Subject: Bench-top CNC router for sign and cabinet shops

Hello,

Our customers are small sign makers and joiners who cut plywood, plastics and solid wood. They have no room for a floor machine. We would like you to design a three-axis gantry router that stands on a bench, and we expect to sell 200 a year.

It should cut an area of 1,200 x 500 mm with 110 mm of vertical travel, and let work 80 mm high pass underneath. The bench space is 1.8 m wide and 1.2 m deep, with a shelf 500 mm above it. Nothing may reach outside that at any point of travel. Two people must be able to carry the machine, so 60 kg at most. The bed must bear 30 kg of material.

Please allow for 60 N sideways at the collet, in any direction, with cut parts true to 0.3 mm. We need rapid moves of 120 mm/s across the bed and 20 mm/s up and down. The cutter must not sink if the power fails. Fine wood dust gets everywhere. Beds get cut into, so one person must be able to change the bed surface without lifting the machine.

The spindle is the router motor that our customers already know: 88.9 mm barrel, half-inch collet, about 3 kg, 120 V, 1,300 W. A cutter and dust shoe add 1 kg. Our separate control box has four stepper channels (36 V, 2.8 A) on six-contact GX16 sockets, a switched IEC outlet for the router and an M4 earth stud. All exposed metal has to be earthed to that stud.

We will build it in our own small machining and assembly shop. Tooling money is a few thousand dollars in all, and one fitter assembles each machine with hand tools. Without router motor and control box, it should cost us no more than 1,500 dollars to make.

Regards,
Product manager

# The design

**What the brief comes down to**

The hard case is 60 N at the collet with the slide fully down: at either end of the carriage's travel for the drives, and at mid-span for the beam. The rest is a long, low machine made without moulds or castings.

**1. Move the gantry, not the bed**

A moving bed would carry 30 kg of work and about 9 kg of plywood (1.2 x 0.5 x 0.021 m at 680 kg/m³). That is 39 N for each 1 m/s², before any frame. I estimate the gantry with its carriage and router at 23 kg, so the gantry moves.

**2. One flat plate at each end of the gantry**

The Y rails lie on the outer faces of the side beams. Their blocks then end 750 mm from the centre line, flush with the ends of a 1,500 mm gantry beam. One flat 6 mm plate screws to both, with no bracket between. This costs width, and the brief has width to spare.

**3. A beam tall enough to spread the X rails**

The collet at its lowest is 158 mm below the middle of the X rails. With an 80 mm high beam the rails stand 60 mm apart and the couple on them is 60 x 158 / 60 = 158 N. A 60 mm beam would bring them to 40 mm apart, and 237 N. So the beam is 40 x 80 mm, with two size 15 rails and three blocks.

**4. Belts for the long axes**

A 16 mm screw with 5 mm lead needs 1,440 rpm for 120 mm/s. At 1.4 m long, on simple bearings, it whirls near 800 rpm. Toothed belts avoid that and suit the cost aim. Each belt is open, clamped at both ends, and lies still. The motor travels along it with a 20-tooth pulley, so one turn gives 60 mm and 150 mm/s needs only 150 rpm. Two idlers on the motor's own bolts lead the belt half way round the pulley, so ten teeth carry the pull.

**5. Two Y motors**

With one belt, a 60 N cut at the far end acts on a 1.4 m lever. The blocks on a rail are 63 mm apart and would see a couple of up to 60 x 1,407 / 63 = 1,340 N, and the gantry would rack. The control box has four channels, so each side gets its own motor and home switch. The Y cams slide 2 mm either way, so homing squares the gantry.

**6. A vertical axis that holds itself**

A ball screw would need a brake. A Tr8 x 2 screw has a lead angle of 5.2 degrees and locks by friction. It is also cheaper. A matched pair of angular contact bearings at its foot takes the thrust. The cost aim also decides the guides: two 12 mm rods and four ball bushes instead of two more profile rails.

**7. A bed that comes out from above**

Two 21 mm plywood panels lie on the cross members and a middle bearer. Hooks under each panel engage slots in the front member and the bearer. Two sunk screws at the rear, beyond the cutter's reach, hold it. Take them out, slide the panel back 5 mm, lift it, and draw it out forwards under the raised spindle.

**Force on each axis**

Working force is taken as half the standstill force.

- **X:** 60 N cut + 10 N drag + 9 N to accelerate = 79 N. The 1.7 N m motor gives 1.7 / 0.00955 = 178 N at standstill and 89 N in work.
- **Y:** 60 N cut + 20 N drag + 23 N to accelerate = 103 N. Two 1.7 N m motors, the same as on X, give 178 N in work. With the carriage at one end, the near motor takes about 58 + 10 + 16 = 84 N, against its 89 N in work. A 1.2 N m motor has 63 N in work and would be 21 N short.
- **Z:** the slide, router and tools weigh about 55 N, and a 60 N downward pull from the cutter makes 115 N. The screw gives about 600 N in work and 1,200 N at stall. The bearings are rated at 2,100 N.
- **Slide bushes:** 60 x 188 / 42 = 269 N on the lower pair, so 134 N each. The weight of the overhung router and tools adds 39 x 92 / 42 / 2 = 43 N. The bushes are rated at 410 N.

**Cables, dust and earth**

Four motor cables and the router cord pass through a drag chain beside the right side beam. The X and Z cables and the cord go on through a second chain behind the gantry. An earth wire runs the same way, with lugs at the base, gantry, carriage and slide. Idler and thrust bearings are sealed, and the rail blocks have wipers.

**Making 200 a year**

- **Frame members and gantry beam:** 6063 slot profile, extruded and sawn. Side beams, bed members and gantry beam are tapped in the end cores; the bearer is counterbored for its screws. The 20 x 60 section alone runs to about 1,250 m a year, so a die may pay; the three sections need three, to be quoted against the tooling money. Slots replace most drilled holes and let parts be set at assembly.
- **Flat plates and X cam:** 6061, laser cut, then bored, counterbored and tapped on the mill. The Y motor bracket has only through holes, so one part serves both sides.
- **Z plates, slide block and plate, router clamps, belt clamps, bearing housing and the blocks on the Y motor brackets:** milled 6061.
- **Panel brackets, stop blocks, Y cams and idler bridges:** sawn 6061 bar, milled or drilled.
- **Chain tray and anchor:** sawn 6063 angle, drilled.
- **Idler sleeves and screw journal:** turned stainless steel. **Rods:** hardened shafting, cut and chamfered.
- **Bed panels:** sawn and drilled plywood.
- **Bought:** rails, blocks, bushes, bearings, motors, pulleys, belts, lead screw and nut, coupling, chains, switches, connectors and fasteners.

**Assembly by one fitter**

1. Fit rail, stop, cam, blocks and belt to each side beam.
2. Join the bed members and side beams to the bearer, lay them on the cross members, square the frame and fit the end plates.
3. Hook in the panels and screw them down. Fit the chain anchor.
4. Build the gantry on the bench, lower it so that its end plates pass outside the Y blocks, and screw it on.
5. Fit each Y drive on its dowels, thread its belt and draw it tight from the front. Lay in the Y chain.
6. Fit the carriage and X drive, then the Z unit, slide and router.
7. Connect the earth, lay in the X chain and the cables, then set the switches and home.

For service, belts tighten from outside and chain lids snap open.

**Check against the brief**

- **Cutting area and travel:** met. Stop to stop it is 1,320 x 612 x 130 mm (asked: 1,200 x 500 x 110), with 600 mm in Y up to the home switches. Between the panels, though, a 44 mm strip has the aluminium bed member 1 mm below the work, so through cuts there need a spoil board, which isn't in the model yet.
- **80 mm work passes under:** met, with 98 mm from the bed to the Z unit's foot.
- **Bench space:** met, within 1,800 x 1,200 x 500 mm. Width is about 1,620 mm, counting the router's cord with the carriage at its right end. Depth is about 1,080 mm, counting the router at the front stop and the chain's arch at the rear. Height is 454 mm.
- **Mass, 60 kg:** estimated at 49 to 54 kg; to be weighed.
- **30 kg on the bed:** met for strength, at 294 x 700 / 4 / 44,400 = 1.2 MPa in the plywood. But all of it at mid-span of one panel, spread over the width, sags it about 0.6 mm, twice the 0.3 mm for cut parts, so the panels need a second bearer there.
- **60 N at the collet:** X has the force, with 89 N in work against the 79 N needed. Y has it by calculation, but barely: with the carriage at one end, the near motor gives 178 / 2 = 89 N in work against the 84 N needed, only 6% over on estimated drag; to be tested, with larger motors if it falls short.
- **0.3 mm accuracy:** to be tested. Even a solid bar of the beam's outline, on free ends, bends 0.14 mm at mid-span under 60 N, and the hollow profile bends more. The guide rods, belts, beam's twist and motors' lag add to that. The sum must be worked out before release, and the beam made deeper if it passes 0.3 mm.
- **Speeds:** 150 and 25 mm/s by design; to be tested under load.
- **No sinking without power:** the screw locks itself while friction in its nut stays above 0.09; to be tested under vibration, with a brake on the motor if it slips.
- **Bed change from above:** met, with two screws to a panel of about 8 kg.
- **Router motor and control box:** met, with an 88.95 mm clamp bore and matching plugs.
- **Earthing:** the path is there; continuity to be tested.
- **Dust:** to be tested. Belts, rods and lead screw lie open, and need covers if they clog.
- **Cost:** not costed; parts and labour must be priced against the 1,500 dollars. Belts, the plain lead screw, round rods and the absence of moulds serve it.

Three weak spots remain. The steppers run open loop, so a lost step goes unnoticed until the next homing; the buyer must be asked if homing before each job will do. The X belt's two 110 N strands load the motor shaft with 220 N, which is 220 x 17.5 / 50 = 77 MPa at the flange and hard on the motor's front bearing. The Y belts are drawn as tight, 23 mm from the flange, which is 220 x 23 / 50 = 101 MPa and harder still on the bearing; its rating must be checked before release. Makers often allow only about 75 N on this size, and then the pulley needs a bearing of its own. If Z stalls against its top stop, the two M4 screws of the bottom plate, and those of the top plate too, see up to 1,200 x 31 / 6 / 2 = 3,100 N each, unless the rods help; class 8.8 screws, proof load 5,100 N, bear that.

design.py (build123d, millimetres) builds the pieces and their assembly, and ends with product, the parts list, where each made piece names the folder of its shop programs. Its other words: bodies: what moves as one, the first standing still; joins: how the copies of a body hold; joints: a tree, each at 0 in the pose drawn; stops: copies that meet at the end of a range; loops: pins that close a linkage; couples: gears, screws, belts and cables; followers: pushed along until they touch; cables: drawn only; order: each copy with the way it comes from, and how far; show: about six seconds of the product at work; carries: the load of its use; yearly: how many are made in a year; spec: the ratings, loads, sizes and flows of such a product; drives: what moves each axis; tools: tool points with their payload; unit: two parts of one bought reducer or screw. Part 1 of 4:

FILE: design.py
"""Low-profile moving-gantry CNC router, short bed: belt drives on X and Y, a lead screw on Z, a router motor as spindle."""

import math

from build123d import *


X, Y, Z = Vector(1, 0, 0), Vector(0, 1, 0), Vector(0, 0, 1)

# ---------------------------------------------------------------- pose
GANTRY_Y = 343  # front face of the gantry beam
CARRIAGE_X = -175
ROUTER_TURN = 13  # of the router in its clamps

# ---------------------------------------------------------------- screws
# Set screws, and all screws on gantry, carriage and slide but the earth screws, get medium threadlocker.
PITCH = {2: 0.4, 3: 0.5, 4: 0.7, 5: 0.8}
TAP_DRILL = {2: 1.6, 3: 2.5, 4: 3.3, 5: 4.2}
CLEARANCE = {3: 3.4, 4: 4.5, 5: 5.5}
COUNTERBORE = {4: 8, 5: 10}
CAP_HEAD = {2: (3.8, 1.5), 3: (5.5, 2.5), 4: (7, 3), 5: (8.5, 4)}  # ISO 4762: diameter, key
BUTTON_HEAD = {3: (5.7, 1.65, 2), 4: (7.6, 2.2, 2.5), 5: (9.5, 2.75, 3)}  # ISO 7380: diameter, height, key
NUT = {2: (4, 1.6), 4: (7, 3.2), 5: (8, 4.7), 8: (13, 4)}  # ISO 4032, and ISO 4035 for M8: across flats, height
DRILL_PAST = 2  # pitches of drilled hole under a blind thread
DRILL_POINT = 0.3  # of a 118 degree drill, in diameters
CAP_SINK = 4.5  # counterbore of an M4 cap screw
BUTTON_BORE, BUTTON_SINK = 10.5, 3
WASHER_T, SMALL_WASHER_T, TOOTHED_WASHER_T = 1, 0.3, 0.8
LEAD_IN, EDGE_BREAK = 0.5, 0.25  # chamfer on seats and shaft ends, and on cut edges
SUNK_HEAD = 11.2  # ISO 10642 M5
DOWEL_D, DOWEL_L, DOWEL_TIGHT, DOWEL_EASY = 3, 12, 2.98, 3.02  # ISO 2338, and its reamed holes
REAM_STOCK, REAM_PAST = 0.2, 1  # a reamed hole is drilled this much smaller, and deeper if it is blind
STANDOFF_STUD, STANDOFF_TAP = 8, 12  # male-female hexagon standoffs

# ---------------------------------------------------------------- T-slot profile, 20 series, slot 6
GRID = 20
SLOT_MOUTH, SLOT_LIP, SLOT_INSIDE, SLOT_SIDE, SLOT_DEPTH = 6.2, 1.6, 11, 3.3, 6
SLOT_FLOOR = SLOT_INSIDE - 2 * (SLOT_DEPTH - SLOT_SIDE)
PROFILE_WALL, PROFILE_CORNER = 1.8, 1.5
PORT_TAP = 15  # M5 in the core holes

# ---------------------------------------------------------------- base
BASE_DEPTH = 950
SIDE_X = 712  # middle of a side beam
SIDE_FACE = SIDE_X + GRID / 2
CROSS_WIDTH = 3 * GRID
BED_X = 648  # middle of an outer bed member
SLOT_Z = [GRID / 2 + k * GRID for k in range(4)]  # heights of the frame's slots and core holes
PLATE_T = 6
PLATE_CORNER = 2
CORNER_OUT, CORNER_IN, CORNER_HIGH, CORNER_CUT = 23, 42, 80, 21
CORNER_END_HOLES = [(0, SLOT_Z[1]), (0, SLOT_Z[3])]
CORNER_NUT_HOLES = [(0, SLOT_Z[0]), (30, SLOT_Z[0])]
JOIN_LOW, JOIN_HIGH = 2, 40
SIDE_JOIN_WIDTH, MIDDLE_JOIN_WIDTH = 43, 62
JOIN_END_HOLES = [(s * GRID / 2, SLOT_Z[1]) for s in (-1, 1)]
SIDE_JOIN_NUT_HOLES = [(s * GRID / 2, SLOT_Z[0]) for s in (-1, 1)]
MIDDLE_JOIN_NUT_HOLES = [(s * GRID, SLOT_Z[0]) for s in (-1, 1)]
BEARER_Y = 790  # the middle bearer, under panels, bed members and side beams
BEARER_SCREW_X = [s * x for s in (-1, 1) for x in (GRID / 2, BED_X - GRID / 2, SIDE_X)]
PANEL_GAP, PANEL_T = 2, 21  # birch plywood: its face stands above the bed members
PANEL_FRONT, PANEL_SLIDE = 0.5, 5  # a panel slides forward by 5 to hook its brackets in
PANEL_WIDTH, PANEL_LENGTH = BED_X - 2 * GRID - 2 * PANEL_GAP, BASE_DEPTH - 2 * PANEL_FRONT - PANEL_SLIDE
PANEL_PILOT, PANEL_PILOT_DEPTH = 2.9, 13.5
CLEAT_L, CLEAT_W, CLEAT_H, CLEAT_TONGUE, CLEAT_LEAD = 40, 20, 10, 4.5, 1  # brackets under the panels
CLEAT_STEP = (GRID - SLOT_MOUTH) / 2  # from the panel down to the tongue, which lies under a slot's upper lip
CLEAT_HOLES = [(s * 13, 8) for s in (-1, 1)]
PANEL_FIXING_X = (-200, 200)
CLEAT_Y = (CROSS_WIDTH, BEARER_Y + CROSS_WIDTH / 2)  # rear faces of the front member and the bearer
PANEL_PILOTS = [(a + x, b + y - PANEL_FRONT) for a in PANEL_FIXING_X for b in CLEAT_Y for x, y in CLEAT_HOLES]
PANEL_SCREW_Y, PANEL_SINK = BASE_DEPTH - CROSS_WIDTH / 2, 0.5  # two sunk screws from above, behind the cutter's reach
PANEL_SCREW_HOLES = [(x, PANEL_SCREW_Y - PANEL_FRONT) for x in PANEL_FIXING_X]

# ---------------------------------------------------------------- profile rail and block, size 15
RAIL_W, RAIL_H, RAIL_WAIST, RAIL_PITCH, RAIL_HEAD, RAIL_SINK = 15, 15, 11, 60, 7.5, 5.3
BLOCK_H, BLOCK_GAP, BLOCK_W, BLOCK_L, BLOCK_STEEL, BLOCK_WIPER = 28, 4.3, 34, 61.4, 39.4, 3
BLOCK_HOLES = [(a * 13, b * 13) for a in (-1, 1) for b in (-1, 1)]
BLOCK_THREAD = 5
BLOCK_SPACING = 63
Y_RAIL_START, Y_RAIL_LENGTH, Y_RAIL_Z = 60, 840, SLOT_Z[3]

# ---------------------------------------------------------------- NEMA 23 stepper with a rear shaft
MOTOR_SIDE, MOTOR_LENGTH, MOTOR_FLANGE, MOTOR_FRONT, MOTOR_REAR = 56.4, 56, 5, 10, 14
MOTOR_HOLE = 47.14 / 2
MOTOR_HOLES = [(a * MOTOR_HOLE, b * MOTOR_HOLE) for a in (-1, 1) for b in (-1, 1)]
MOTOR_PILOT, MOTOR_PILOT_H, MOTOR_SEAT = 38.1, 1.6, 38.2
SHAFT_D, SHAFT_L, SHAFT_REAR, SHAFT_FLAT = 8, 24, 13, 0.5
MOTOR_LEAD, LEAD_COVER = 8, (20, 6, 12)  # from the rear face to where the leads leave, and the cover over them
MOTOR_TORQUE = 1.2  # N m holding, at 2.8 A
BELT_MOTOR_LENGTH, BELT_MOTOR_TORQUE = 64, 1.7  # on X and on each side of Y, where the near motor takes up to 58 N of cut, 10 of drag and 16 to accelerate

# ---------------------------------------------------------------- belt drives, HTD 3M x 15
# Each belt is open and clamped at both ends. The motor travels along it, with the pulley on its shaft; two idlers, on two of the motor's bolts, lift the belt half way round that.
# A belt is drawn a quarter tighter than its motor pulls in work, so that no span goes slack: X and Y to 110 N (1 m of it rings at 25 Hz, 0.5 m at 50 Hz).
BELT_PITCH, BELT_W, BELT_LAND, BELT_TOOTH, BELT_ROOT, BELT_TIP = 3, 15, 0.38, 1.2, 1.7, 0.9
BELT_BACK = 0.8  # outside the pitch line: HTD 3M is 2.4 thick
PULLEY_TEETH = 20
PULLEY_R = PULLEY_TEETH * BELT_PITCH / (2 * math.pi)
PULLEY_FLANGE, PULLEY_HUB, PULLEY_HUB_L, PULLEY_FACE, PULLEY_BORE = 23, 20, 6.5, 16, SHAFT_D + 0.02
PULLEY_FOOT = -PULLEY_FACE / 2 - 1 - PULLEY_HUB_L  # the hub's end, from the belt's middle
PULLEY_SCREW_Z = PULLEY_FOOT + PULLEY_HUB_L / 2
PULLEY_SCREWS = [(X, SHAFT_D / 2), (Y, SHAFT_D / 2 - SHAFT_FLAT)]  # one bears on the round of the motor's shaft, one on its flat
IDLER_D, IDLER_BORE, IDLER_W, IDLER_RING = 26, 10, 8, 15.1  # bearing 6000, two to an idler
IDLER_R = IDLER_D / 2 + BELT_BACK  # to the pitch line
WRAP_LEG = math.sqrt(2 * MOTOR_HOLE ** 2 - (PULLEY_R + IDLER_R) ** 2)  # the straight from the pulley to an idler
WRAP_TURN = math.pi / 4 + math.atan((PULLEY_R + IDLER_R) / WRAP_LEG)  # radians round an idler, and round each half of the pulley
IDLER_HOLES, SEAT_HOLES = ([(s * MOTOR_HOLE, side * MOTOR_HOLE) for s in (-1, 1)] for side in (-1, 1))  # the motor's bolts next to the beam, and its other two
SPACER_D, X_COLLAR, Y_COLLAR = 14, 1.5, 9  # the idler sleeves' collars; those of Y reach down past the rail
SLEEVE_D, SLEEVE_L = IDLER_BORE - 0.01, 2 * IDLER_W - 0.2
X_PLATE_T = 8  # the X motor plate
X_REACH, Y_REACH = IDLER_W + X_COLLAR + X_PLATE_T, IDLER_W + Y_COLLAR + PLATE_T  # from the belt's middle to the motor's flange
KEY_HOLE = 5  # in the edge of the X motor plate, for the key of the pulley's set screws
BRIDGE_L, BRIDGE_W, BRIDGE_T, BRIDGE_OFFSET = 78, 30, 8, 4.5  # bar under the Y idlers: it takes their bolts, keeps the belt on and meets both stops
CLAMP_L, CLAMP_W, CLAMP_BASE_T, CLAMP_CAP_T = 36, 25, 2.5, 10
Y_BASE_T = 12  # the Y clamps hold their belt out to the idlers
CLAMP_OFFSET = 6  # from the belt's middle to the slot that the clamp is screwed in
CLAMP_GROOVES = [s * (4 + k * BELT_PITCH) for s in (-1, 1) for k in range(5)]
CLAMP_GROOVE_D, CLAMP_GROOVE_DEPTH = 2, 1.4
CLAMP_CHANNEL_W, CLAMP_CHANNEL_DEPTH = 15.4, 1  # 0.2 less than the back of an HTD 3M belt, which it squeezes
X_DRAW_HEIGHT, Y_DRAW_HEIGHT, DRAW_TAP = 7.5, 7, 10.3  # a draw screw's axis above its beam, and its thread
DRAW_L, DRAW_SEATED = 35, 9.5  # it is locked in the clamp, and a nut outside the plate draws it: 13 mm of take-up
PULLEY_HEIGHT = BELT_LAND + BELT_BACK + IDLER_D / 2 + MOTOR_HOLE  # of the motor's axis above a clamp's base
CORNER_DRAW_HOLE = (-GRID / 2 - Y_DRAW_HEIGHT, SLOT_Z[2])
Y_BELT_Z = SLOT_Z[2] - CLAMP_OFFSET
Y_CLAMPS = (30, BASE_DEPTH - CLAMP_L / 2)  # whole belt teeth apart
X_BELT_Y = GRID / 2 + CLAMP_OFFSET
X_CLAMPS = (-702, 728)  # the left one stands 26 further in

# ---------------------------------------------------------------- gantry; y counts from the beam's front face
BEAM_HALF = SIDE_FACE + BLOCK_H
BEAM_LOW, BEAM_DEEP, BEAM_HIGH = 160, 2 * GRID, 4 * GRID
BEAM_TOP = BEAM_LOW + BEAM_HIGH
X_RAIL_Z = (BEAM_LOW + GRID / 2, BEAM_TOP - GRID / 2)
X_RAIL_LENGTH = 2 * BEAM_HALF - 2  # so that the gantry plates bear on the beam alone
GANTRY_FRONT, GANTRY_REAR, GANTRY_LOW, GANTRY_KNEE = -60, 44, 52, 200
GANTRY_TOP = 253  # of the right plate, which takes the draw screw; the left one is flush with the beam
Y_BLOCKS = (-41, -41 + BLOCK_SPACING)
GANTRY_BEAM_HOLES = [(GRID * (i + 0.5), BEAM_LOW + GRID * (k + 0.5)) for i in range(2) for k in range(4)]
GANTRY_BLOCK_HOLES = [(y + a, Y_RAIL_Z + b) for y in Y_BLOCKS for a, b in BLOCK_HOLES]
GANTRY_DRAW_HOLE = (GRID / 2, BEAM_TOP + X_DRAW_HEIGHT)
GANTRY_SPARE_HOLES = [(-50, 97), (16, 97), (38, 97), (14, 149)]
Y_MOTOR_X, Y_MOTOR_Y = SIDE_FACE + Y_BASE_T + PULLEY_HEIGHT, 93
Y_BRACKET_Z = Y_BELT_Z + Y_REACH  # top of a Y motor bracket
FOOT_L, FOOT_W, FOOT_H, FOOT_Y, FOOT_SINK = 48, 20, 12, 30, 5.5  # block that joins a Y motor bracket to its gantry plate
FOOT_SIDE_HOLES = [(s * 7, FOOT_H / 2) for s in (-1, 1)]
FOOT_TOP_HOLES = [(s * 18, 13) for s in (-1, 1)]
FOOT_DOWEL, FOOT_DOWEL_DEPTH = 19, 6.5  # two dowels set the block on the plate, and two the bracket on the block
FOOT_SIDE_DOWELS = [(k * FOOT_DOWEL, FOOT_H / 2) for k in (-1, 0, 1)]  # the third hole serves the other side
FOOT_TOP_DOWELS = [(s * 12, FOOT_W / 2) for s in (-1, 1)]
GANTRY_FOOT_HOLES, GANTRY_DOWELS = ([(FOOT_Y + y, Y_BRACKET_Z + z) for y, z in holes] for holes in (FOOT_SIDE_HOLES, FOOT_SIDE_DOWELS[:2]))
BUFFER_D, BUFFER_L, BUFFER_STUD, BUFFER_HEIGHT = 10, 10, 10, 10  # rubber buffer, and its axis above the side beam
STOP_L, STOP_W, STOP_H, STOP_TAP = 36, 10, 15, 11.5  # the block that carries it
STOP_HOLES = [(-19, 0), (-30, 0)]

# ---------------------------------------------------------------- subminiature switch with a roller lever, and its cams
SWITCH_L, SWITCH_H, SWITCH_T, SWITCH_BELOW, SWITCH_HOLE = 19.8, 10.2, 6.4, 2.9, 4.75
SWITCH_HINGE, SWITCH_LEVER, SWITCH_LIFT, SWITCH_TAG, SWITCH_EYE = (-8.6, 7.6), 16, 12.5, 6.4, 7.1
ROLLER_D, ROLLER_RISE, LEVER_W = 4.8, 3.4, 3.6
SWITCH_PRESSED = 14.25  # from its holes to the top of its cam: it is free at 16.78, trips at 14.78 and bottoms at 13.96
SWITCH_SETTING, SWITCH_SLOT = 1.25, 2.5  # every switch is set this far either way in slots; its trip point scatters by 0.8
RAMP_ANGLE, RAMP_H = 30, 4
RAMP_L = RAMP_H / math.tan(math.radians(RAMP_ANGLE))
Y_CAM_START, Y_CAM_L, Y_CAM_H = 904, 44, 20  # behind the rail; it slides 2 either way in its slot, to square the gantry
Y_CAM_HOLES = [(26, 0), (38, 0)]
X_CAM_L, X_CAM_H, X_CAM_T, X_CAM_Y = 44, 10, 8, 38.5  # on the beam, against the right gantry plate
GANTRY_CAM_HOLE = (X_CAM_Y, BEAM_TOP + X_CAM_H / 2)

# ---------------------------------------------------------------- Y motor bracket, about the motor's axis: x to the rear, y outward
BRACKET_FRONT, BRACKET_REAR, BRACKET_IN, BRACKET_OUT = -29, 29, -32, 29
BRACKET_EAR, BRACKET_EAR_IN, BRACKET_EAR_OUT = 51, -27, -4  # it carries the switch past the cam
TONGUE_FRONT, TONGUE_IN, TONGUE_OUT = FOOT_Y - FOOT_L / 2 - Y_MOTOR_Y, -11, 4
BRACKET_FOOT_HOLES, BRACKET_DOWELS = ([(FOOT_Y + x - Y_MOTOR_Y, BEAM_HALF + PLATE_T + y - Y_MOTOR_X) for x, y in holes] for holes in (FOOT_TOP_HOLES, FOOT_TOP_DOWELS))
BRACKET_SWITCH = (40, SIDE_FACE + Y_CAM_H + SWITCH_PRESSED - Y_MOTOR_X)
BRACKET_SWITCH_HOLES = [(BRACKET_SWITCH[0] + s * SWITCH_HOLE, BRACKET_SWITCH[1]) for s in (-1, 1)]

# ---------------------------------------------------------------- carriage and Z unit; x counts from the carriage's middle
Z_WIDTH, BACK_T, END_T = 100, 12, 10
BACK_LOW, BACK_HIGH = 149, 375
BACK_Y = -BLOCK_H  # rear face of the back plate
SCREW_Y = -59
END_REAR, END_FRONT = BACK_Y - SCREW_Y, -12  # top and bottom plate, from the screw's axis
TONGUE_HALF, TONGUE_REACH = 29, -30  # the top plate's seat for the motor
TOP_HOLES = [(s * 36, END_REAR - BACK_T / 2) for s in (-1, 1)]
BOTTOM_HOLES = [(s * BLOCK_SPACING / 2, END_REAR - BACK_T / 2) for s in (-1, 1)]
END_TAP = 12
ROD_D, ROD_X = 12, 41
ROD_L = BACK_HIGH - BACK_LOW + 2 * END_T
ROD_HOLES = [(s * ROD_X, 0) for s in (-1, 1)]
X_BLOCKS = [(-BLOCK_SPACING / 2, X_RAIL_Z[0]), (BLOCK_SPACING / 2, X_RAIL_Z[0]), (0, X_RAIL_Z[1])]
X_MOTOR_Z = BEAM_TOP + CLAMP_BASE_T + PULLEY_HEIGHT
BACK_BLOCK_HOLES = [(x + a, z + b) for x, z in X_BLOCKS for a, b in BLOCK_HOLES]
X_STANDOFFS = [(s * 34, z) for s in (-1, 1) for z in (-4, 23)]  # from the X motor's axis
X_STANDOFF_L, X_STANDOFF_SEAT = 55, 9.5
X_PLATE_Y = X_BELT_Y + X_REACH - X_PLATE_T / 2  # middle of the X motor plate
X_STANDOFF_SINK = BACK_Y + X_STANDOFF_L - (X_PLATE_Y - X_PLATE_T / 2)
BACK_MOTOR_HOLES = [(x, X_MOTOR_Z + z) for x, z in X_STANDOFFS]
BACK_SPARE_HOLES = [(-17, 303), (6, 303)]
TERMINAL_L, TERMINAL_W, TERMINAL_H, TERMINAL_EAR, TERMINAL_HOLE, TERMINAL_WIRE = 43, 13, 26, 5, 18.5, 10  # pluggable block, 6 poles at 5.08
BACK_TERMINALS = [(-45.5, 352), (-45.5, 308)]
BACK_TERMINAL_HOLES = [(x, z + s * TERMINAL_HOLE) for x, z in BACK_TERMINALS for s in (-1, 1)]
GANTRY_TERMINAL_X = 724
SMALL_TAP, EDGE_TAP = 6.5, 7.5  # M3 in the back plate, and M4 in its edge
X_PLATE_HALF, X_PLATE_WIDE, X_PLATE_LOW, X_PLATE_TOP = 37, 41, 243, 310
X_EAR_OUT, X_EAR_LOW, X_EAR_TOP = 62, 257, 272
X_SWITCH = (51, BEAM_TOP + X_CAM_H + SWITCH_PRESSED)
X_SWITCH_HOLES = [(X_SWITCH[0] + s * SWITCH_HOLE, X_SWITCH[1] - X_MOTOR_Z) for s in (-1, 1)]
X_ARM_SCREW = 16
THRUST_D, THRUST_BORE, THRUST_W, THRUST_RING = 19, 8, 6, 11.5  # angular contact bearing 719/8, a matched pair back to back
THRUST_SINK = 4.5  # of the lower bearing in the bottom plate
HOUSING_L, HOUSING_W, HOUSING_H, HOUSING_MOUTH = 42, 25, 10, 16.5
HOUSING_NIP = 0.3  # it stands off the bottom plate by this, so that its screws clamp the bearings
HOUSING_SEAT = 2 * THRUST_W - THRUST_SINK - HOUSING_NIP
HOUSING_HOLES = [(s * 15, 0) for s in (-1, 1)]
JOURNAL_Z = BACK_LOW - THRUST_SINK + 2 * THRUST_W  # underside of the journal's collar
JOURNAL_COLLAR, JOURNAL_COLLAR_H, JOURNAL_L, JOURNAL_THREAD, JOURNAL_PITCH = 11, 7, 17, 6, 1
JOURNAL_SOCKET, JOURNAL_SOCKET_DEPTH, JOURNAL_TAP, LEAD_TAIL = 8.02, 4, 11, 9  # the lead screw's M5 tail is screwed and bonded in
LEAD_LOW = JOURNAL_Z + JOURNAL_COLLAR_H - JOURNAL_SOCKET_DEPTH
LEAD_D, LEAD = 8, 2  # Tr8 x 2
LEAD_NUT_D, LEAD_NUT_L, LEAD_FLANGE, LEAD_FLANGE_T = 12, 25, 24, 3.5
LEAD_NUT_HOLES = [(s * 9, 0) for s in (-1, 1)]
COUPLING_D, COUPLING_L, COUPLING_TOP = 19, 25, BACK_HIGH - 2
LEAD_TOP = COUPLING_TOP - 13.5

# ---------------------------------------------------------------- slide
SLIDE_WIDTH, SLIDE_LOW, SLIDE_TOP, SLIDE_T = 120, 150, 278, 10
RIDER_H, RIDER_REAR, RIDER_FRONT = 72, 17, -13  # the slide block, from the screw's axis
RIDER_LOW = SLIDE_TOP - RIDER_H
BUSH_D, BUSH_L, BUSH_SEAT = 21, 30, 21.02  # ball bush LM12UU, bonded into a reamed seat at each end of the block
BUSH_SPAN, BUSH_GROOVE_W, BUSH_GROOVE_D, BUSH_SEAL = 23, 1.3, 20, 17.5
RIDER_NUT_BORE, RIDER_RECESS, RIDER_RECESS_DEPTH = 12.5, 22, 29  # the recess takes the coupling
RIDER_TAP, RIDER_NUT_TAP = 8.5, 8
GREASE_Z, SMALL_WASHER_M4_T = 240, 0.5  # a screw in each side shuts the grease room between two bushes
RIDER_RAMP_H, RIDER_RAMP_X, RAMP_RUNOUT = 3.5, 50, 0.5  # the Z switch's ramp, on the top rear edge
RIDER_RAMP_L = RIDER_RAMP_H / math.tan(math.radians(RAMP_ANGLE))
LEG_L, LEG_SEAT, LEG_SINK, LEG_TAP = 25, 8.5, 1, 10.5  # two standoffs under the block are the lower stop
LEG_HOLES = [(s * 27, 8) for s in (-1, 1)]
RIDER_EARTH_Y, RIDER_EARTH_Z, RIDER_EARTH_TAP = 9, 256, 7.5
SLIDE_SINK, SLIDE_BORE = 5, 9.5
SLIDE_SCREW_HOLES = [(s * x, z) for s in (-1, 1) for x in (24, 54) for z in (230, 270)]
SLIDE_SPARE_HOLES = [(s * x, z) for s in (-1, 1) for x, z in ((36, 256), (44, 199), (44, 178), (27, 176))]
Z_SWITCH = (SCREW_Y + RIDER_REAR + SWITCH_PRESSED, 361)
SWITCH_PLATE, SWITCH_PLATE_T = (-31, 11, -5, 11.5), 4  # about the Z switch: x upward, y forward
BACK_SWITCH_IN = 4.5  # its screws, from the back plate's rear face
SWITCH_PLATE_SLOTS = [(x, Z_SWITCH[0] - BACK_Y + BACK_SWITCH_IN) for x in (-15.5, -25)]
BACK_SWITCH_Z = [Z_SWITCH[1] + x for x, _ in SWITCH_PLATE_SLOTS]
SLIDE_Y = SCREW_Y + RIDER_FRONT  # rear face of the slide plate
ROUTER_Y, ROUTER_LOW, ROUTER_D = -151, 123, 88.9
RING_T, RING_WIDTH, RING_FRONT, RING_BULGE, RING_BORE = 8, 124, -43, 52.5, 88.95  # router clamps, about the router's axis
RING_REAR = SLIDE_Y - SLIDE_T - ROUTER_Y
RING_Z = (160, 214)
RING_SLIT_Y, RING_SLIT, RING_SCREW_X, RING_CLOSING_TAP = -25, 3, 54, 32
RING_REAR_X, RING_TAP = (-45, 0, 45), 16
RING_SHOE_X, RING_SHOE_TAP = -43, 4  # tapped holes for a dust shoe
RING_SHOE_HOLES = [(-47, -33), (40, -35)]
SLIDE_RING_HOLES = [(x, z + RING_T / 2) for x in RING_REAR_X for z in RING_Z]

# ---------------------------------------------------------------- router motor, from the foot of its barrel
BARREL_H, BARREL_BORE, CAP_LOW, CAP_D = 108, 80, 141, 98
CAP_ROWS = [(CAP_LOW, 99, 45), (162, 100, 43), (183, 99, 41), (194, 94, 39), (201, 84, 36), (204, 73, 32)]  # height, width, corner radius
TONGUE_W, TONGUE_LOW = 40, 123
LUG_D, LUG_R = 17, 49
FACET, FACET_TOP, FACET_WALL = 39, 44, 2.5  # the flat down the barrel's left side, from the axis
FACET_SCREWS, FACET_MARK, BARREL_PIN = [(s * 12, 7) for s in (-1, 1)], 46, (-81, 15)
DIAL_D, DIAL_H, DIAL_Y, DIAL_Z = 22, 8, -39, 184
RELIEF_Z, RELIEF_TURN, RELIEF_RISE, RELIEF_FROM, RELIEF_TO = 150, 10, 15, 44, 98
STATOR_LOW, STATOR_H, ARMATURE_D = 48, 48, 50
NOSE_H, COLLET_LOW = 6, -48

# ---------------------------------------------------------------- drag chains, tray and plugs
CHAIN_H, CHAIN_WALL, CHAIN_SIDE, CHAIN_PITCH, CHAIN_CHEEK, CHAIN_PIN = 20, 2.5, 4, 20, 17, 5
CHAIN_BEND, CHAIN_END_BEND = (-2, 30), (-100, 120)  # what one link allows, and the cut-back cheeks of a fixed end, which pivots both ways
CHAIN_END, CHAIN_FLOOR, CHAIN_FOOT = 34, 3, 10.5  # end brackets: length, floor, and the pivot's height
CHAIN_OVERHANG = 6  # of a moving end's pivot beyond its plate
CHAIN_HOLES = [(-22, s * 10) for s in (-1, 1)]  # from an end's pivot
COMB_L, COMB_W, COMB_T = 10.5, 3, 2  # teeth behind an end bracket, one for each cable
TIE_W, TIE_T, TIE_HEAD, TIE_HOLE = 2.5, 1, (4.7, 5, 3.6), 3.4
TIE_ROWS = (3, 7)  # from the root of the comb: neighbours are staggered
CABLE_D, EARTH_D, LEAD_WIRE_D, SWITCH_WIRE_D = 7, 3.2, 4, 1.8
LANES = {"y": {"earth": -21.5, "router": -15, "z": -7, "x": 1, "left y": 9, "right y": 17},  # where the cables lie across each chain
         "x": {"x": -10.5, "z": -2.5, "router": 5.5, "earth": 12}}
X_CHAIN_W, X_CHAIN_Y, X_CHAIN_END = 38, 76, -32  # the moving pivot, on the carriage
X_CHAIN_LINKS, X_CHAIN_FIXED, X_CHAIN_R = 42, -7, 57  # its links, its fixed pivot on the gantry, and the radius of its bend
X_TRAY_Z = 202.5
X_TRAY_L, X_TRAY_W, X_TRAY_H, TRAY_T = 1400, 60, 30, 3
X_TRAY_SLOT_Z = BEAM_LOW + 1.5 * GRID
X_TRAY_SCREWS = [k * 330 for k in range(-2, 3)]
TERMINAL_Y = BEAM_DEEP + TERMINAL_WIRE
BUNDLE_FRONT, BUNDLE_REAR = X_CHAIN_Y + LANES["x"]["x"] - CABLE_D / 2, X_CHAIN_Y + LANES["x"]["earth"] + EARTH_D / 2
TRAY_TIES = {"Tray tie": (X_TRAY_SCREWS, TERMINAL_Y, CABLE_D), "Bundle tie": (X_TRAY_SCREWS[-2:], (BUNDLE_FRONT + BUNDLE_REAR) / 2, BUNDLE_REAR - BUNDLE_FRONT)}  # x, y, width
X_TRAY_EARTH = (X_CHAIN_FIXED + 130, 93.5)
X_ARM_FRONT, X_ARM_REAR = X_PLATE_Y - 7, 108
X_ARM_STEP, X_ARM_EAR, X_ARM_EARTH = 50, (70, 63), (54, 101)
X_ARM_HOLES = [(s * X_ARM_SCREW, X_PLATE_Y) for s in (-1, 1)]
OUTLET_L, OUTLET_W, OUTLET_H, OUTLET_RELIEF = 30, 24, 2 * CHAIN_FOOT, 12  # moulded NEMA 5-15R, tied on the X chain plate
OUTLET_X, OUTLET_Y, OUTLET_TIES = X_ARM_EAR[0], X_CHAIN_Y + LANES["x"]["router"], (47, 63)
PLUG_L, PLUG_RELIEF, BLADE, BLADE_PITCH = 18, 26, (16, 1.5, 6.35), 12.7  # the router's angled NEMA 1-15P
BLADE_GRIP = 0.02  # by which the outlet's slots are narrower than the blades
X_ARM_TIE_HOLES = [(x, OUTLET_Y + s * (OUTLET_W + TIE_T) / 2) for x in OUTLET_TIES for s in (-1, 1)]
X_ARM_CHAIN_HOLES = [(X_CHAIN_END - x, X_CHAIN_Y + y) for x, y in CHAIN_HOLES]
Y_CHAIN_W, Y_CHAIN_X, Y_CHAIN_END = 58, 775, 150  # the moving pivot, behind the gantry beam; the lower run lies on the bench
Y_CHAIN_LINKS, Y_CHAIN_FIXED = 31, 630
Y_CHAIN_R, Y_CHAIN_ARCH_R, Y_CHAIN_ARCH_AT = 44, 97, 150  # a long upper run sags to a tight bend; from this far back, the shorter one stands as an open arch
Y_SHELF_Z = X_TRAY_Z - TRAY_T - PLATE_T  # the plate that carries its moving end, under the X chain tray
Y_SHELF_FRONT, Y_SHELF_IN, Y_SHELF_SEAT = 52, 664, 32
Y_SHELF_HOLES = [(x, y) for x in (672, 692) for y in (58, 94.5)]  # between the cables
Y_SHELF_CHAIN_HOLES = [(Y_CHAIN_X + y, Y_CHAIN_END + x) for x, y in CHAIN_HOLES]
ANCHOR_L, ANCHOR_W, ANCHOR_H = 105, 80, 40  # the angle that holds its fixed end to the side beam
ANCHOR_Y = Y_CHAIN_FIXED - CHAIN_OVERHANG - ANCHOR_L / 2
ANCHOR_SCREWS = (-40, 40)
CLIP_Y, CLIP_W, CLIP_T, CLIP_REACH = 540, 10, 1.5, 10  # P-clip that anchors the mains cord
CLIP_X = Y_CHAIN_X + LANES["y"]["router"]
EARTH_Y, EARTH_Z = 542, 11  # the base's earth stud
LEAD_PLUGS = {"right y": (808, 495), "left y": (794, 435), "x": (780, 495), "z": (770, 435)}  # GX16 cable plugs: where each lead enters
LEAD_PLUG_D, LEAD_PLUG_L = 18.5, 40
MAINS_PLUG, MAINS_W, MAINS_H, MAINS_RELIEF = (744, 435), 30, 23, 14  # IEC 60320 C14 cable plug
EARTH_LEAD_LUG = (732, 450)  # the frame's earth lead ends in a ring lug, for the control box's M4 earth stud

SPINDLE_FRONT = 19  # the spindle's axis at the front stop: the collet nut stays 4 behind the corner plates
Y_FRONT = SPINDLE_FRONT - ROUTER_Y  # the beam's face there
STOP_Y = Y_FRONT + Y_MOTOR_Y - BRIDGE_L / 2 - BUFFER_L
Y_RANGE = [Y_FRONT - GANTRY_Y, BASE_DEPTH - CLAMP_L - (GANTRY_Y + Y_MOTOR_Y + BRIDGE_L / 2)]
X_RANGE = [X_CLAMPS[0] + CLAMP_L / 2 + X_PLATE_HALF - CARRIAGE_X, X_CLAMPS[1] - CLAMP_L / 2 - X_PLATE_HALF - CARRIAGE_X]
Z_RANGE = [BACK_LOW - (RIDER_LOW + LEG_SINK - LEG_L), BACK_HIGH - SLIDE_TOP]

UP = (Align.CENTER, Align.CENTER, Align.MIN)
DOWN = (Align.CENTER, Align.CENTER, Align.MAX)


# ================================================================ features that many pieces share
def face(origin, z_dir, x_dir=None):
    """A place whose z points along z_dir."""
    return Location(Plane(origin=origin, z_dir=z_dir, x_dir=x_dir or (Y if abs(Vector(z_dir).X) > 0.5 else X)))


def on(points, z):
    return [(x, y, z) for x, y in points]


def drilled(places, d, depth):
    with Locations(*places):
        Cylinder(d / 2, depth, align=DOWN, mode=Mode.SUBTRACT)


def counterbored(places, size, depth, sink, across=None):
    drilled(places, CLEARANCE[size], depth)
    drilled(places, across or COUNTERBORE[size], sink)


def drilled_blind(places, d, depth):
    drilled(places, d, depth)
    with Locations(*places):
        with Locations((0, 0, -depth)):
            Cone(0, d / 2, DRILL_POINT * d, align=DOWN, mode=Mode.SUBTRACT)


def tapped_blind(places, size, depth):
    drilled_blind(places, TAP_DRILL[size], depth + DRILL_PAST * PITCH[size])
    drilled(places, size, depth)


def reamed_blind(places, d, depth):
    drilled_blind(places, pilot_drill(d), depth + REAM_PAST)
    drilled(places, d, depth)


def pilot_drill(d):
    return round(d - REAM_STOCK, 1)


def seat_blind(places, d, depth):
    """A bored seat with a flat floor and a lead-in."""
    drilled(places, d, depth)
    with Locations(*places):
        Cone(d / 2, d / 2 + LEAD_IN, LEAD_IN, align=DOWN, mode=Mode.SUBTRACT)


def slotted(points, width, thickness):
    """Slots along y, in which a switch is set."""
    with BuildSketch() as slots:
        with Locations(*points):
            SlotCenterToCenter(2 * SWITCH_SETTING, width, rotation=90)
    extrude(slots.sketch, thickness, mode=Mode.SUBTRACT)


def seat_through(points, d, thickness):
    """A bored or reamed hole with a lead-in at both mouths."""
    drilled(on(points, thickness), d, thickness)
    with Locations(*on(points, thickness), *[face(p, -Z) for p in on(points, 0)]):
        Cone(d / 2, d / 2 + LEAD_IN, LEAD_IN, align=DOWN, mode=Mode.SUBTRACT)


def outline(corners):
    """A face through corners (x, y) or (x, y, radius)."""
    with BuildSketch() as sketch:
        Polygon(*[c[:2] for c in corners], align=None)
        for x, y, radius in (c for c in corners if len(c) > 2):
            fillet(sketch.vertices().sort_by_distance((x, y, 0))[0], radius)
    return sketch.sketch


def oblong(x0, x1, y0, y1, radius=PLATE_CORNER):
    return [(x, y, radius) if radius else (x, y) for x, y in ((x0, y0), (x1, y0), (x1, y1), (x0, y1))]


def tube(outside, bore, length, edge=0.0):
    with BuildPart() as part:
        Cylinder(outside / 2, length, align=UP)
        if edge:
            chamfer(part.edges().filter_by(GeomType.CIRCLE), edge)
        if bore:
            drilled([(0, 0, length)], bore, length)
    return part.part


# ================================================================ T-slot members
def profile_section(nx, ny):
    """The section of nx by ny cells: its outline, its voids and the middles of its core holes."""
    slot = [(SLOT_MOUTH / 2, 0), (SLOT_MOUTH / 2, SLOT_LIP), (SLOT_INSIDE / 2, SLOT_LIP), (SLOT_INSIDE / 2, SLOT_SIDE), (SLOT_FLOOR / 2, SLOT_DEPTH)]
    slot = [(-u, v) for u, v in slot] + slot[::-1]
    turned = lambda u, v, quarters: (u, v) if quarters == 0 else turned(-v, u, quarters - 1)
    cells = lambda n: [(k - (n - 1) / 2) * GRID for k in range(n)]
    core, rib = GRID / 2 - SLOT_DEPTH, GRID / 2 - SLOT_INSIDE / 2 - PROFILE_WALL
    bay = [(-SLOT_DEPTH, GRID / 2 - SLOT_FLOOR / 2), (-rib, GRID / 2 - SLOT_FLOOR / 2 - SLOT_DEPTH + rib), (-rib, PROFILE_WALL)]  # half the hollow between two cells, from the face inward
    bay = bay + [(-u, v) for u, v in bay[::-1]]
    rim, hollow = [], []
    for quarter, (n, m) in enumerate([(nx, ny), (ny, nx)] * 2):
        side = -m * GRID / 2
        rim += [(*turned(-n * GRID / 2, side, quarter), PROFILE_CORNER)] + [turned(c + u, side + v, quarter) for c in cells(n) for u, v in slot]
        hollow += [turned(cells(n)[0] + core, side + GRID / 2 + core, quarter)]
        for k, c in enumerate(cells(n - 1)):
            inner = [turned(c + u, side + GRID / 2 + core, quarter) for u in (-SLOT_DEPTH, SLOT_DEPTH)]
            hollow += inner[:k > 0] + [turned(c + u, side + v, quarter) for u, v in bay] + inner[1:1 + (k < n - 2)]
    if ny == 1:
        voids = [[(c + s * u, s * (v - GRID / 2)) for s in (1, -1) for u, v in bay] for c in cells(nx - 1)]
    else:
        voids = [hollow]
    return rim, voids, [(x, y) for x in cells(nx) for y in cells(ny)]


def t_slot_member(nx, ny, length, taps=()):
    rim, voids, cores = profile_section(nx, ny)
    with BuildPart() as member:
        with BuildSketch():
            add(outline(rim))
            for void in voids:
                add(outline(void), mode=Mode.SUBTRACT)
            with Locations(*cores):
                Circle(TAP_DRILL[5] / 2, mode=Mode.SUBTRACT)
        extrude(amount=length)
        if taps:
            drilled(on(taps, length) + [face(p, -Z) for p in on(taps, 0)], 5, PORT_TAP)
    return member.part


SIDE_BEAM_TAPS = [(-GRID, 0), (GRID, 0)]
BED_MEMBER_TAPS = profile_section(2, 1)[2]
GANTRY_BEAM_TAPS = profile_section(2, 4)[2]


def make_cross_member():
    """Its sawn ends lie open, so their edges are broken: the long ones on the mill, those of the slots and hollows by hand."""
    with BuildPart() as member:
        add(t_slot_member(3, 1, 2 * SIDE_FACE))
        chamfer(member.faces().filter_by(Axis.Z).edges(), EDGE_BREAK)
    return member.part


BEARER_HOLES = [(0, -GRID / 2, SIDE_FACE + x) for x in BEARER_SCREW_X]


def make_middle_bearer():
    with BuildPart() as bearer:
        add(make_cross_member())
        counterbored([face(p, -Y) for p in BEARER_HOLES], 4, GRID, SLOT_DEPTH)
    return bearer.part


def make_side_beam():
    return t_slot_member(3, 1, BASE_DEPTH, SIDE_BEAM_TAPS)


def make_bed_member():
    return t_slot_member(2, 1, BASE_DEPTH, BED_MEMBER_TAPS)


def make_gantry_beam():
    return t_slot_member(2, 4, 2 * BEAM_HALF, GANTRY_BEAM_TAPS)


# ================================================================ base
CORNER_OUTLINE = [(*p, PLATE_CORNER) for p in ((-CORNER_OUT, 0), (CORNER_IN, 0), (CORNER_IN, CORNER_HIGH - CORNER_CUT), (CORNER_IN - CORNER_CUT, CORNER_HIGH), (-CORNER_OUT, CORNER_HIGH))]
SIDE_JOIN_OUTLINE = oblong(-SIDE_JOIN_WIDTH / 2, SIDE_JOIN_WIDTH / 2, JOIN_LOW, JOIN_HIGH)
MIDDLE_JOIN_OUTLINE = oblong(-MIDDLE_JOIN_WIDTH / 2, MIDDLE_JOIN_WIDTH / 2, JOIN_LOW, JOIN_HIGH)


def frame_plate(corners, screws, plain=()):
    with BuildPart() as plate:
        extrude(outline(corners), PLATE_T)
        counterbored(on(screws, PLATE_T), 5, PLATE_T, BUTTON_SINK, BUTTON_BORE)
        if plain:
            drilled(on(plain, PLATE_T), CLEARANCE[5], PLATE_T)
    return plate.part


def make_left_corner_plate():
    return frame_plate(CORNER_OUTLINE, CORNER_END_HOLES + CORNER_NUT_HOLES, [CORNER_DRAW_HOLE])


def make_right_corner_plate():
    with BuildPart() as plate:
        mirror(make_left_corner_plate(), about=Plane.YZ)
    return plate.part


def make_side_joining_plate():
    return frame_plate(SIDE_JOIN_OUTLINE, JOIN_END_HOLES + SIDE_JOIN_NUT_HOLES)


def make_middle_joining_plate():
    return frame_plate(MIDDLE_JOIN_OUTLINE, JOIN_END_HOLES + MIDDLE_JOIN_NUT_HOLES)


def make_bed_panel():
    """Lies underside up; y counts from its front edge."""
    with BuildPart() as panel:
        Box(PANEL_WIDTH, PANEL_LENGTH, PANEL_T, align=(Align.CENTER, Align.MIN, Align.MAX))
        drilled_blind(on(PANEL_PILOTS, 0), PANEL_PILOT, PANEL_PILOT_DEPTH)
        with Locations(*[face(p, -Z) for p in on(PANEL_SCREW_HOLES, -PANEL_T)]):
            CounterSinkHole(CLEARANCE[5] / 2, SUNK_HEAD / 2 + PANEL_SINK, PANEL_T, 90)
    return panel.part


def angle(width, height, wall, length):
    with BuildPart() as bar:
        with BuildSketch(Plane.YZ):
            Polygon((0, 0), (width, 0), (width, wall), (wall, wall), (wall, height), (0, height), align=None)
        extrude(amount=length / 2, both=True)
    return bar.part


def make_panel_bracket():
    """Lies on the face that meets the panel; its tongue hooks into a slot 6."""
    rear, tip = CLEAT_W - CLEAT_TONGUE, -CLEAT_TONGUE
    with BuildPart() as bracket:
        with BuildSketch(Plane.YZ):
            Polygon((0, 0), (rear, 0), (rear, CLEAT_H), (tip, CLEAT_H), (tip, CLEAT_STEP + CLEAT_LEAD), (tip + CLEAT_LEAD, CLEAT_STEP), (0, CLEAT_STEP), align=None)
        extrude(amount=CLEAT_L / 2, both=True)
        drilled(on(CLEAT_HOLES, CLEAT_H), CLEARANCE[4], CLEAT_H)
    return bracket.part


def make_stop_block():
    with BuildPart() as block:
        Box(STOP_L, STOP_W, STOP_H, align=(Align.MAX, Align.CENTER, Align.MIN))
        drilled(on(STOP_HOLES, STOP_H), CLEARANCE[4], STOP_H)
        tapped_blind([face((0, 0, BUFFER_HEIGHT), X)], 4, STOP_TAP)
    return block.part


def cam_outline(length, height):
    """A home switch's cam, from its nose."""
    return [(0, 0), (length, 0), (length, height), (RAMP_L, height), (0, height - RAMP_H)]


def make_y_home_cam():
    with BuildPart() as cam:
        extrude(Plane.XZ * outline(cam_outline(Y_CAM_L, Y_CAM_H)), RAIL_W / 2, both=True)
        counterbored(on(Y_CAM_HOLES, Y_CAM_H), 4, Y_CAM_H, CAP_SINK)
    return cam.part


ANCHOR_CHAIN_HOLES = [(ANCHOR_Y - Y_CHAIN_FIXED - x, Y_CHAIN_X - SIDE_FACE + y) for x, y in CHAIN_HOLES]
ANCHOR_CLIP_HOLE = (ANCHOR_Y - CLIP_Y, CLIP_X - CLIP_REACH - SIDE_FACE)
ANCHOR_WALL_HOLES = [(x, SLOT_Z[1]) for x in ANCHOR_SCREWS] + [(ANCHOR_Y - EARTH_Y, EARTH_Z)]


def make_y_chain_anchor():
    """Its short leg is screwed to the right side beam; x runs toward the front."""
    with BuildPart() as anchor:
        add(angle(ANCHOR_W, ANCHOR_H, TRAY_T, ANCHOR_L))
        drilled([face((x, TRAY_T, z), Y) for x, z in ANCHOR_WALL_HOLES], CLEARANCE[4], TRAY_T)
        drilled(on(ANCHOR_CHAIN_HOLES + [ANCHOR_CLIP_HOLE], TRAY_T), 3, TRAY_T)
    return anchor.part


# ================================================================ gantry
def gantry_outline(top):
    """The front corner slopes up from the knee, at the same angle in both plates."""
    peak = GANTRY_FRONT * (GANTRY_TOP - top) / (GANTRY_TOP - GANTRY_KNEE)
    return [(*p, PLATE_CORNER) for p in ((GANTRY_FRONT, GANTRY_LOW), (GANTRY_REAR, GANTRY_LOW), (GANTRY_REAR, top), (peak, top), (GANTRY_FRONT, GANTRY_KNEE))]


def gantry_plate(top):
    with BuildPart() as plate:
        add(frame_plate(gantry_outline(top), GANTRY_BEAM_HOLES))
        drilled(on(GANTRY_BLOCK_HOLES, PLATE_T), CLEARANCE[4], PLATE_T)
        drilled(on(GANTRY_DOWELS, PLATE_T), DOWEL_EASY, PLATE_T)
        drilled(on(GANTRY_FOOT_HOLES + GANTRY_SPARE_HOLES, PLATE_T), 4, PLATE_T)
    return plate.part


def make_right_gantry_plate():
    with BuildPart() as plate:
        add(gantry_plate(GANTRY_TOP))
        drilled(on([GANTRY_DRAW_HOLE], PLATE_T), CLEARANCE[5], PLATE_T)
        drilled(on([GANTRY_CAM_HOLE], PLATE_T), CLEARANCE[4], PLATE_T)
    return plate.part


def make_left_gantry_plate():
    with BuildPart() as plate:
        mirror(gantry_plate(BEAM_TOP), about=Plane.YZ)
    return plate.part


BRACKET_OUTLINE = [(*p, PLATE_CORNER) for p in (
    (BRACKET_FRONT, BRACKET_IN), (BRACKET_REAR, BRACKET_IN), (BRACKET_REAR, BRACKET_EAR_IN), (BRACKET_EAR, BRACKET_EAR_IN), (BRACKET_EAR, BRACKET_EAR_OUT), (BRACKET_REAR, BRACKET_OUT),
    (BRACKET_FRONT, BRACKET_OUT), (BRACKET_FRONT, TONGUE_OUT), (TONGUE_FRONT, TONGUE_OUT), (TONGUE_FRONT, TONGUE_IN), (BRACKET_FRONT, TONGUE_IN))]


def drive_holes(switch, thickness):
    """What each belt drive's plate has: the seat and screws of a NEMA 23 flange, and the switch's slots."""
    seat_through([(0, 0)], MOTOR_SEAT, thickness)
    drilled(on(IDLER_HOLES, thickness), CLEARANCE[5], thickness)
    drilled(on(SEAT_HOLES, thickness), 5, thickness)
    slotted(switch, SWITCH_SLOT, thickness)


def make_y_motor_bracket():
    """Every hole goes through, so that it serves the left side turned over."""
    with BuildPart() as bracket:
        extrude(outline(BRACKET_OUTLINE), PLATE_T)
        drive_holes(BRACKET_SWITCH_HOLES, PLATE_T)
        drilled(on(BRACKET_FOOT_HOLES, PLATE_T), 4, PLATE_T)
        drilled(on(BRACKET_DOWELS, PLATE_T), DOWEL_EASY, PLATE_T)
    return bracket.part

def make_bracket_block():
    with BuildPart() as block:
        Box(FOOT_L, FOOT_W, FOOT_H, align=(Align.CENTER, Align.MIN, Align.MIN))
        counterbored(on(FOOT_TOP_HOLES, FOOT_H), 4, FOOT_H, CAP_SINK)
        counterbored([face((x, FOOT_W, z), Y) for x, z in FOOT_SIDE_HOLES], 4, FOOT_W, FOOT_SINK)
        drilled(on(FOOT_TOP_DOWELS, FOOT_H), DOWEL_TIGHT, FOOT_H)
        reamed_blind([face((x, 0, z), -Y) for x, z in FOOT_SIDE_DOWELS], DOWEL_TIGHT, FOOT_DOWEL_DEPTH)
    return block.part


def make_x_home_cam():
    with BuildPart() as cam:
        extrude(outline(cam_outline(X_CAM_L, X_CAM_H)), X_CAM_T)
        tapped_blind([face((X_CAM_L, X_CAM_H / 2, X_CAM_T / 2), X)], 4, END_TAP)
    return cam.part


X_TRAY_CHAIN_HOLES = [(x - X_CHAIN_FIXED, X_CHAIN_Y - BEAM_DEEP + y) for x, y in CHAIN_HOLES]
X_TRAY_TIE_HOLES = [(-x, y - BEAM_DEEP + s * (width + TIE_T) / 2) for row, y, width in TRAY_TIES.values() for x in row for s in (-1, 1)]
X_TRAY_SCREW_HOLES = [(-x, y - BEAM_DEEP) for x, y in [X_TRAY_EARTH, *Y_SHELF_HOLES]]


def make_x_chain_tray():
    """Lies upside down."""
    with BuildPart() as tray:
        add(angle(X_TRAY_W, X_TRAY_H, TRAY_T, X_TRAY_L))
        drilled([face((x, TRAY_T, X_TRAY_Z - X_TRAY_SLOT_Z), Y) for x in X_TRAY_SCREWS], CLEARANCE[5], TRAY_T)
        drilled(on(X_TRAY_CHAIN_HOLES, TRAY_T), 3, TRAY_T)
        drilled(on(X_TRAY_TIE_HOLES, TRAY_T), TIE_HOLE, TRAY_T)
        drilled(on(X_TRAY_SCREW_HOLES, TRAY_T), CLEARANCE[4], TRAY_T)
    return tray.part


def y_shelf_outline():
    """An arm that runs at 45 degrees from under the tray's end to the seat of the chain."""
    tray_end, tray_rear, out, rear = X_TRAY_L / 2, BEAM_DEEP + X_TRAY_W, Y_CHAIN_X + Y_CHAIN_W / 2, Y_CHAIN_END - CHAIN_OVERHANG
    seat = rear - Y_SHELF_SEAT
    return [(*p, PLATE_CORNER) for p in ((Y_SHELF_IN, Y_SHELF_FRONT), (tray_end, Y_SHELF_FRONT), (tray_end + seat - Y_SHELF_FRONT, seat), (out, seat), (out, rear),
                                         (Y_SHELF_IN + rear - tray_rear, rear), (Y_SHELF_IN, tray_rear))]


def make_y_chain_plate():
    with BuildPart() as plate:
        extrude(outline(y_shelf_outline()), PLATE_T)
        drilled(on(Y_SHELF_HOLES, PLATE_T), 4, PLATE_T)
        drilled(on(Y_SHELF_CHAIN_HOLES, PLATE_T), 3, PLATE_T)
    return plate.part


# ================================================================ belt clamps and idlers
def clamp_base(thickness):
    """Five HTD 3M grooves at each end, so that it takes the belt from either side."""
    with BuildPart() as base:
        Box(CLAMP_L, CLAMP_W, thickness, align=UP)
        with BuildSketch(Plane.XZ):
            with Locations(*[(x, thickness) for x in CLAMP_GROOVES]):
                SlotOverall(2 * CLAMP_GROOVE_DEPTH, CLAMP_GROOVE_D, rotation=90)
        extrude(amount=CLAMP_W / 2, both=True, mode=Mode.SUBTRACT)
        drilled([(0, CLAMP_OFFSET, thickness)], CLEARANCE[4], thickness)
    return base.part


def draw_threads(height):
    tapped_blind([face((s * CLAMP_L / 2, CLAMP_OFFSET, height), s * X) for s in (-1, 1)], 5, DRAW_TAP)


def make_belt_clamp_base():
    return clamp_base(CLAMP_BASE_T)


def make_y_clamp_base():
    with BuildPart() as base:
        add(clamp_base(Y_BASE_T))
        draw_threads(Y_DRAW_HEIGHT)
    return base.part


def make_belt_clamp_cap():
    with BuildPart() as cap:
        Box(CLAMP_L, CLAMP_W, CLAMP_CAP_T, align=UP)
        Box(CLAMP_L, CLAMP_CHANNEL_W, CLAMP_CHANNEL_DEPTH, align=UP, mode=Mode.SUBTRACT)
        counterbored([(0, CLAMP_OFFSET, CLAMP_CAP_T)], 4, CLAMP_CAP_T, CAP_SINK)
        draw_threads(X_DRAW_HEIGHT - CLAMP_BASE_T)
    return cap.part


def idler_sleeve(collar):
    """Shorter than its two 6000 bearings, so that the bolt clamps their inner rings."""
    with BuildPart() as sleeve:
        Cylinder(SPACER_D / 2, collar, align=DOWN)
        Cylinder(SLEEVE_D / 2, SLEEVE_L, align=UP)
        chamfer(sleeve.faces().sort_by(Axis.Z)[-1].edges(), LEAD_IN)
        drilled([(0, 0, SLEEVE_L)], CLEARANCE[5], SLEEVE_L + collar)
    return sleeve.part


def make_idler_sleeve():
    return idler_sleeve(X_COLLAR)


def make_long_idler_sleeve():
    return idler_sleeve(Y_COLLAR)


BRIDGE_HOLES = [(x, BRIDGE_OFFSET) for x, _ in IDLER_HOLES]


def make_idler_bridge():
    with BuildPart() as bridge:
        Box(BRIDGE_L, BRIDGE_W, BRIDGE_T, align=UP)
        drilled(on(BRIDGE_HOLES, BRIDGE_T), 5, BRIDGE_T)
    return bridge.part


# ================================================================ carriage
X_PLATE_OUTLINE = [(x, z - X_MOTOR_Z, PLATE_CORNER - 0.5) for x, z in (
    (-X_PLATE_HALF, X_PLATE_LOW), (X_PLATE_HALF, X_PLATE_LOW), (X_PLATE_HALF, X_EAR_LOW), (X_EAR_OUT, X_EAR_LOW), (X_EAR_OUT, X_EAR_TOP), (X_PLATE_WIDE, X_EAR_TOP),
    (X_PLATE_WIDE, X_PLATE_TOP), (-X_PLATE_WIDE, X_PLATE_TOP), (-X_PLATE_WIDE, X_EAR_LOW), (-X_PLATE_HALF, X_EAR_LOW))]
X_ARM_OUTLINE = [(*p, PLATE_CORNER) for p in (
    (-X_PLATE_HALF, X_ARM_FRONT), (X_PLATE_HALF, X_ARM_FRONT), (X_PLATE_HALF, X_ARM_EAR[1]), X_ARM_EAR, (X_ARM_EAR[0], X_ARM_REAR),
    (X_CHAIN_END + CHAIN_OVERHANG, X_ARM_REAR), (X_CHAIN_END + CHAIN_OVERHANG, X_ARM_STEP), (-X_PLATE_HALF, X_ARM_STEP))]


def make_x_motor_plate():
    with BuildPart() as plate:
        extrude(outline(X_PLATE_OUTLINE), X_PLATE_T)
        drive_holes(X_SWITCH_HOLES, X_PLATE_T)
        counterbored(on(X_STANDOFFS, X_PLATE_T), 5, X_PLATE_T, X_STANDOFF_SINK, X_STANDOFF_SEAT)
        edge = X_PLATE_TOP - X_MOTOR_Z
        drilled([face((0, edge, X_PLATE_T / 2), Y)], KEY_HOLE, edge)
        tapped_blind([face((x, edge, X_PLATE_T / 2), Y) for x, _ in X_ARM_HOLES], 4, END_TAP)
    return plate.part


def make_x_chain_plate():
    with BuildPart() as plate:
        extrude(outline(X_ARM_OUTLINE), PLATE_T)
        drilled(on(X_ARM_HOLES, PLATE_T), CLEARANCE[4], PLATE_T)
        drilled(on(X_ARM_CHAIN_HOLES, PLATE_T), 3, PLATE_T)
        drilled(on([X_ARM_EARTH], PLATE_T), 4, PLATE_T)
        drilled(on(X_ARM_TIE_HOLES, PLATE_T), TIE_HOLE, PLATE_T)
        drilled([(0, X_PLATE_Y, PLATE_T)], KEY_HOLE, PLATE_T)
    return plate.part


def make_z_back_plate():
    """Lies on its rear face; y is the height above the bench."""
    with BuildPart() as plate:
        extrude(outline(oblong(-Z_WIDTH / 2, Z_WIDTH / 2, BACK_LOW, BACK_HIGH, 0)), BACK_T)
        counterbored(on(BACK_BLOCK_HOLES, BACK_T), 4, BACK_T, CAP_SINK)
        drilled(on(BACK_MOTOR_HOLES, BACK_T), 5, BACK_T)
        drilled(on(BACK_SPARE_HOLES, BACK_T), 4, BACK_T)
        tapped_blind([face((x, BACK_HIGH, BACK_T / 2), Y) for x, _ in TOP_HOLES] + [face((x, BACK_LOW, BACK_T / 2), -Y) for x, _ in BOTTOM_HOLES], 4, END_TAP)
        tapped_blind([face(p, -Z) for p in on(BACK_TERMINAL_HOLES, 0)], 3, SMALL_TAP)
        tapped_blind([face((Z_WIDTH / 2, z, BACK_SWITCH_IN), X) for z in BACK_SWITCH_Z], 4, EDGE_TAP)
    return plate.part


SWITCH_HOLES = [(s * SWITCH_HOLE, 0) for s in (-1, 1)]


def make_z_switch_plate():
    with BuildPart() as plate:
        extrude(outline(oblong(*SWITCH_PLATE)), SWITCH_PLATE_T)
        slotted(SWITCH_PLATE_SLOTS, CLEARANCE[4], SWITCH_PLATE_T)
        drilled(on(SWITCH_HOLES, SWITCH_PLATE_T), 2, SWITCH_PLATE_T)
    return plate.part


MILL_CORNER = 4.5
TOP_OUTLINE = [(-Z_WIDTH / 2, END_FRONT, PLATE_CORNER), (-TONGUE_HALF, END_FRONT, MILL_CORNER), (-TONGUE_HALF, TONGUE_REACH, PLATE_CORNER), (TONGUE_HALF, TONGUE_REACH, PLATE_CORNER),
               (TONGUE_HALF, END_FRONT, MILL_CORNER), (Z_WIDTH / 2, END_FRONT, PLATE_CORNER), (Z_WIDTH / 2, END_REAR, PLATE_CORNER), (-Z_WIDTH / 2, END_REAR, PLATE_CORNER)]
BOTTOM_OUTLINE = oblong(-Z_WIDTH / 2, Z_WIDTH / 2, END_FRONT, END_REAR)


def rod_seats():
    seat_through(ROD_HOLES, ROD_D, END_T)
    drilled([face((x, END_FRONT, END_T / 2), -Y) for x, _ in ROD_HOLES], 4, -END_FRONT)  # set screws
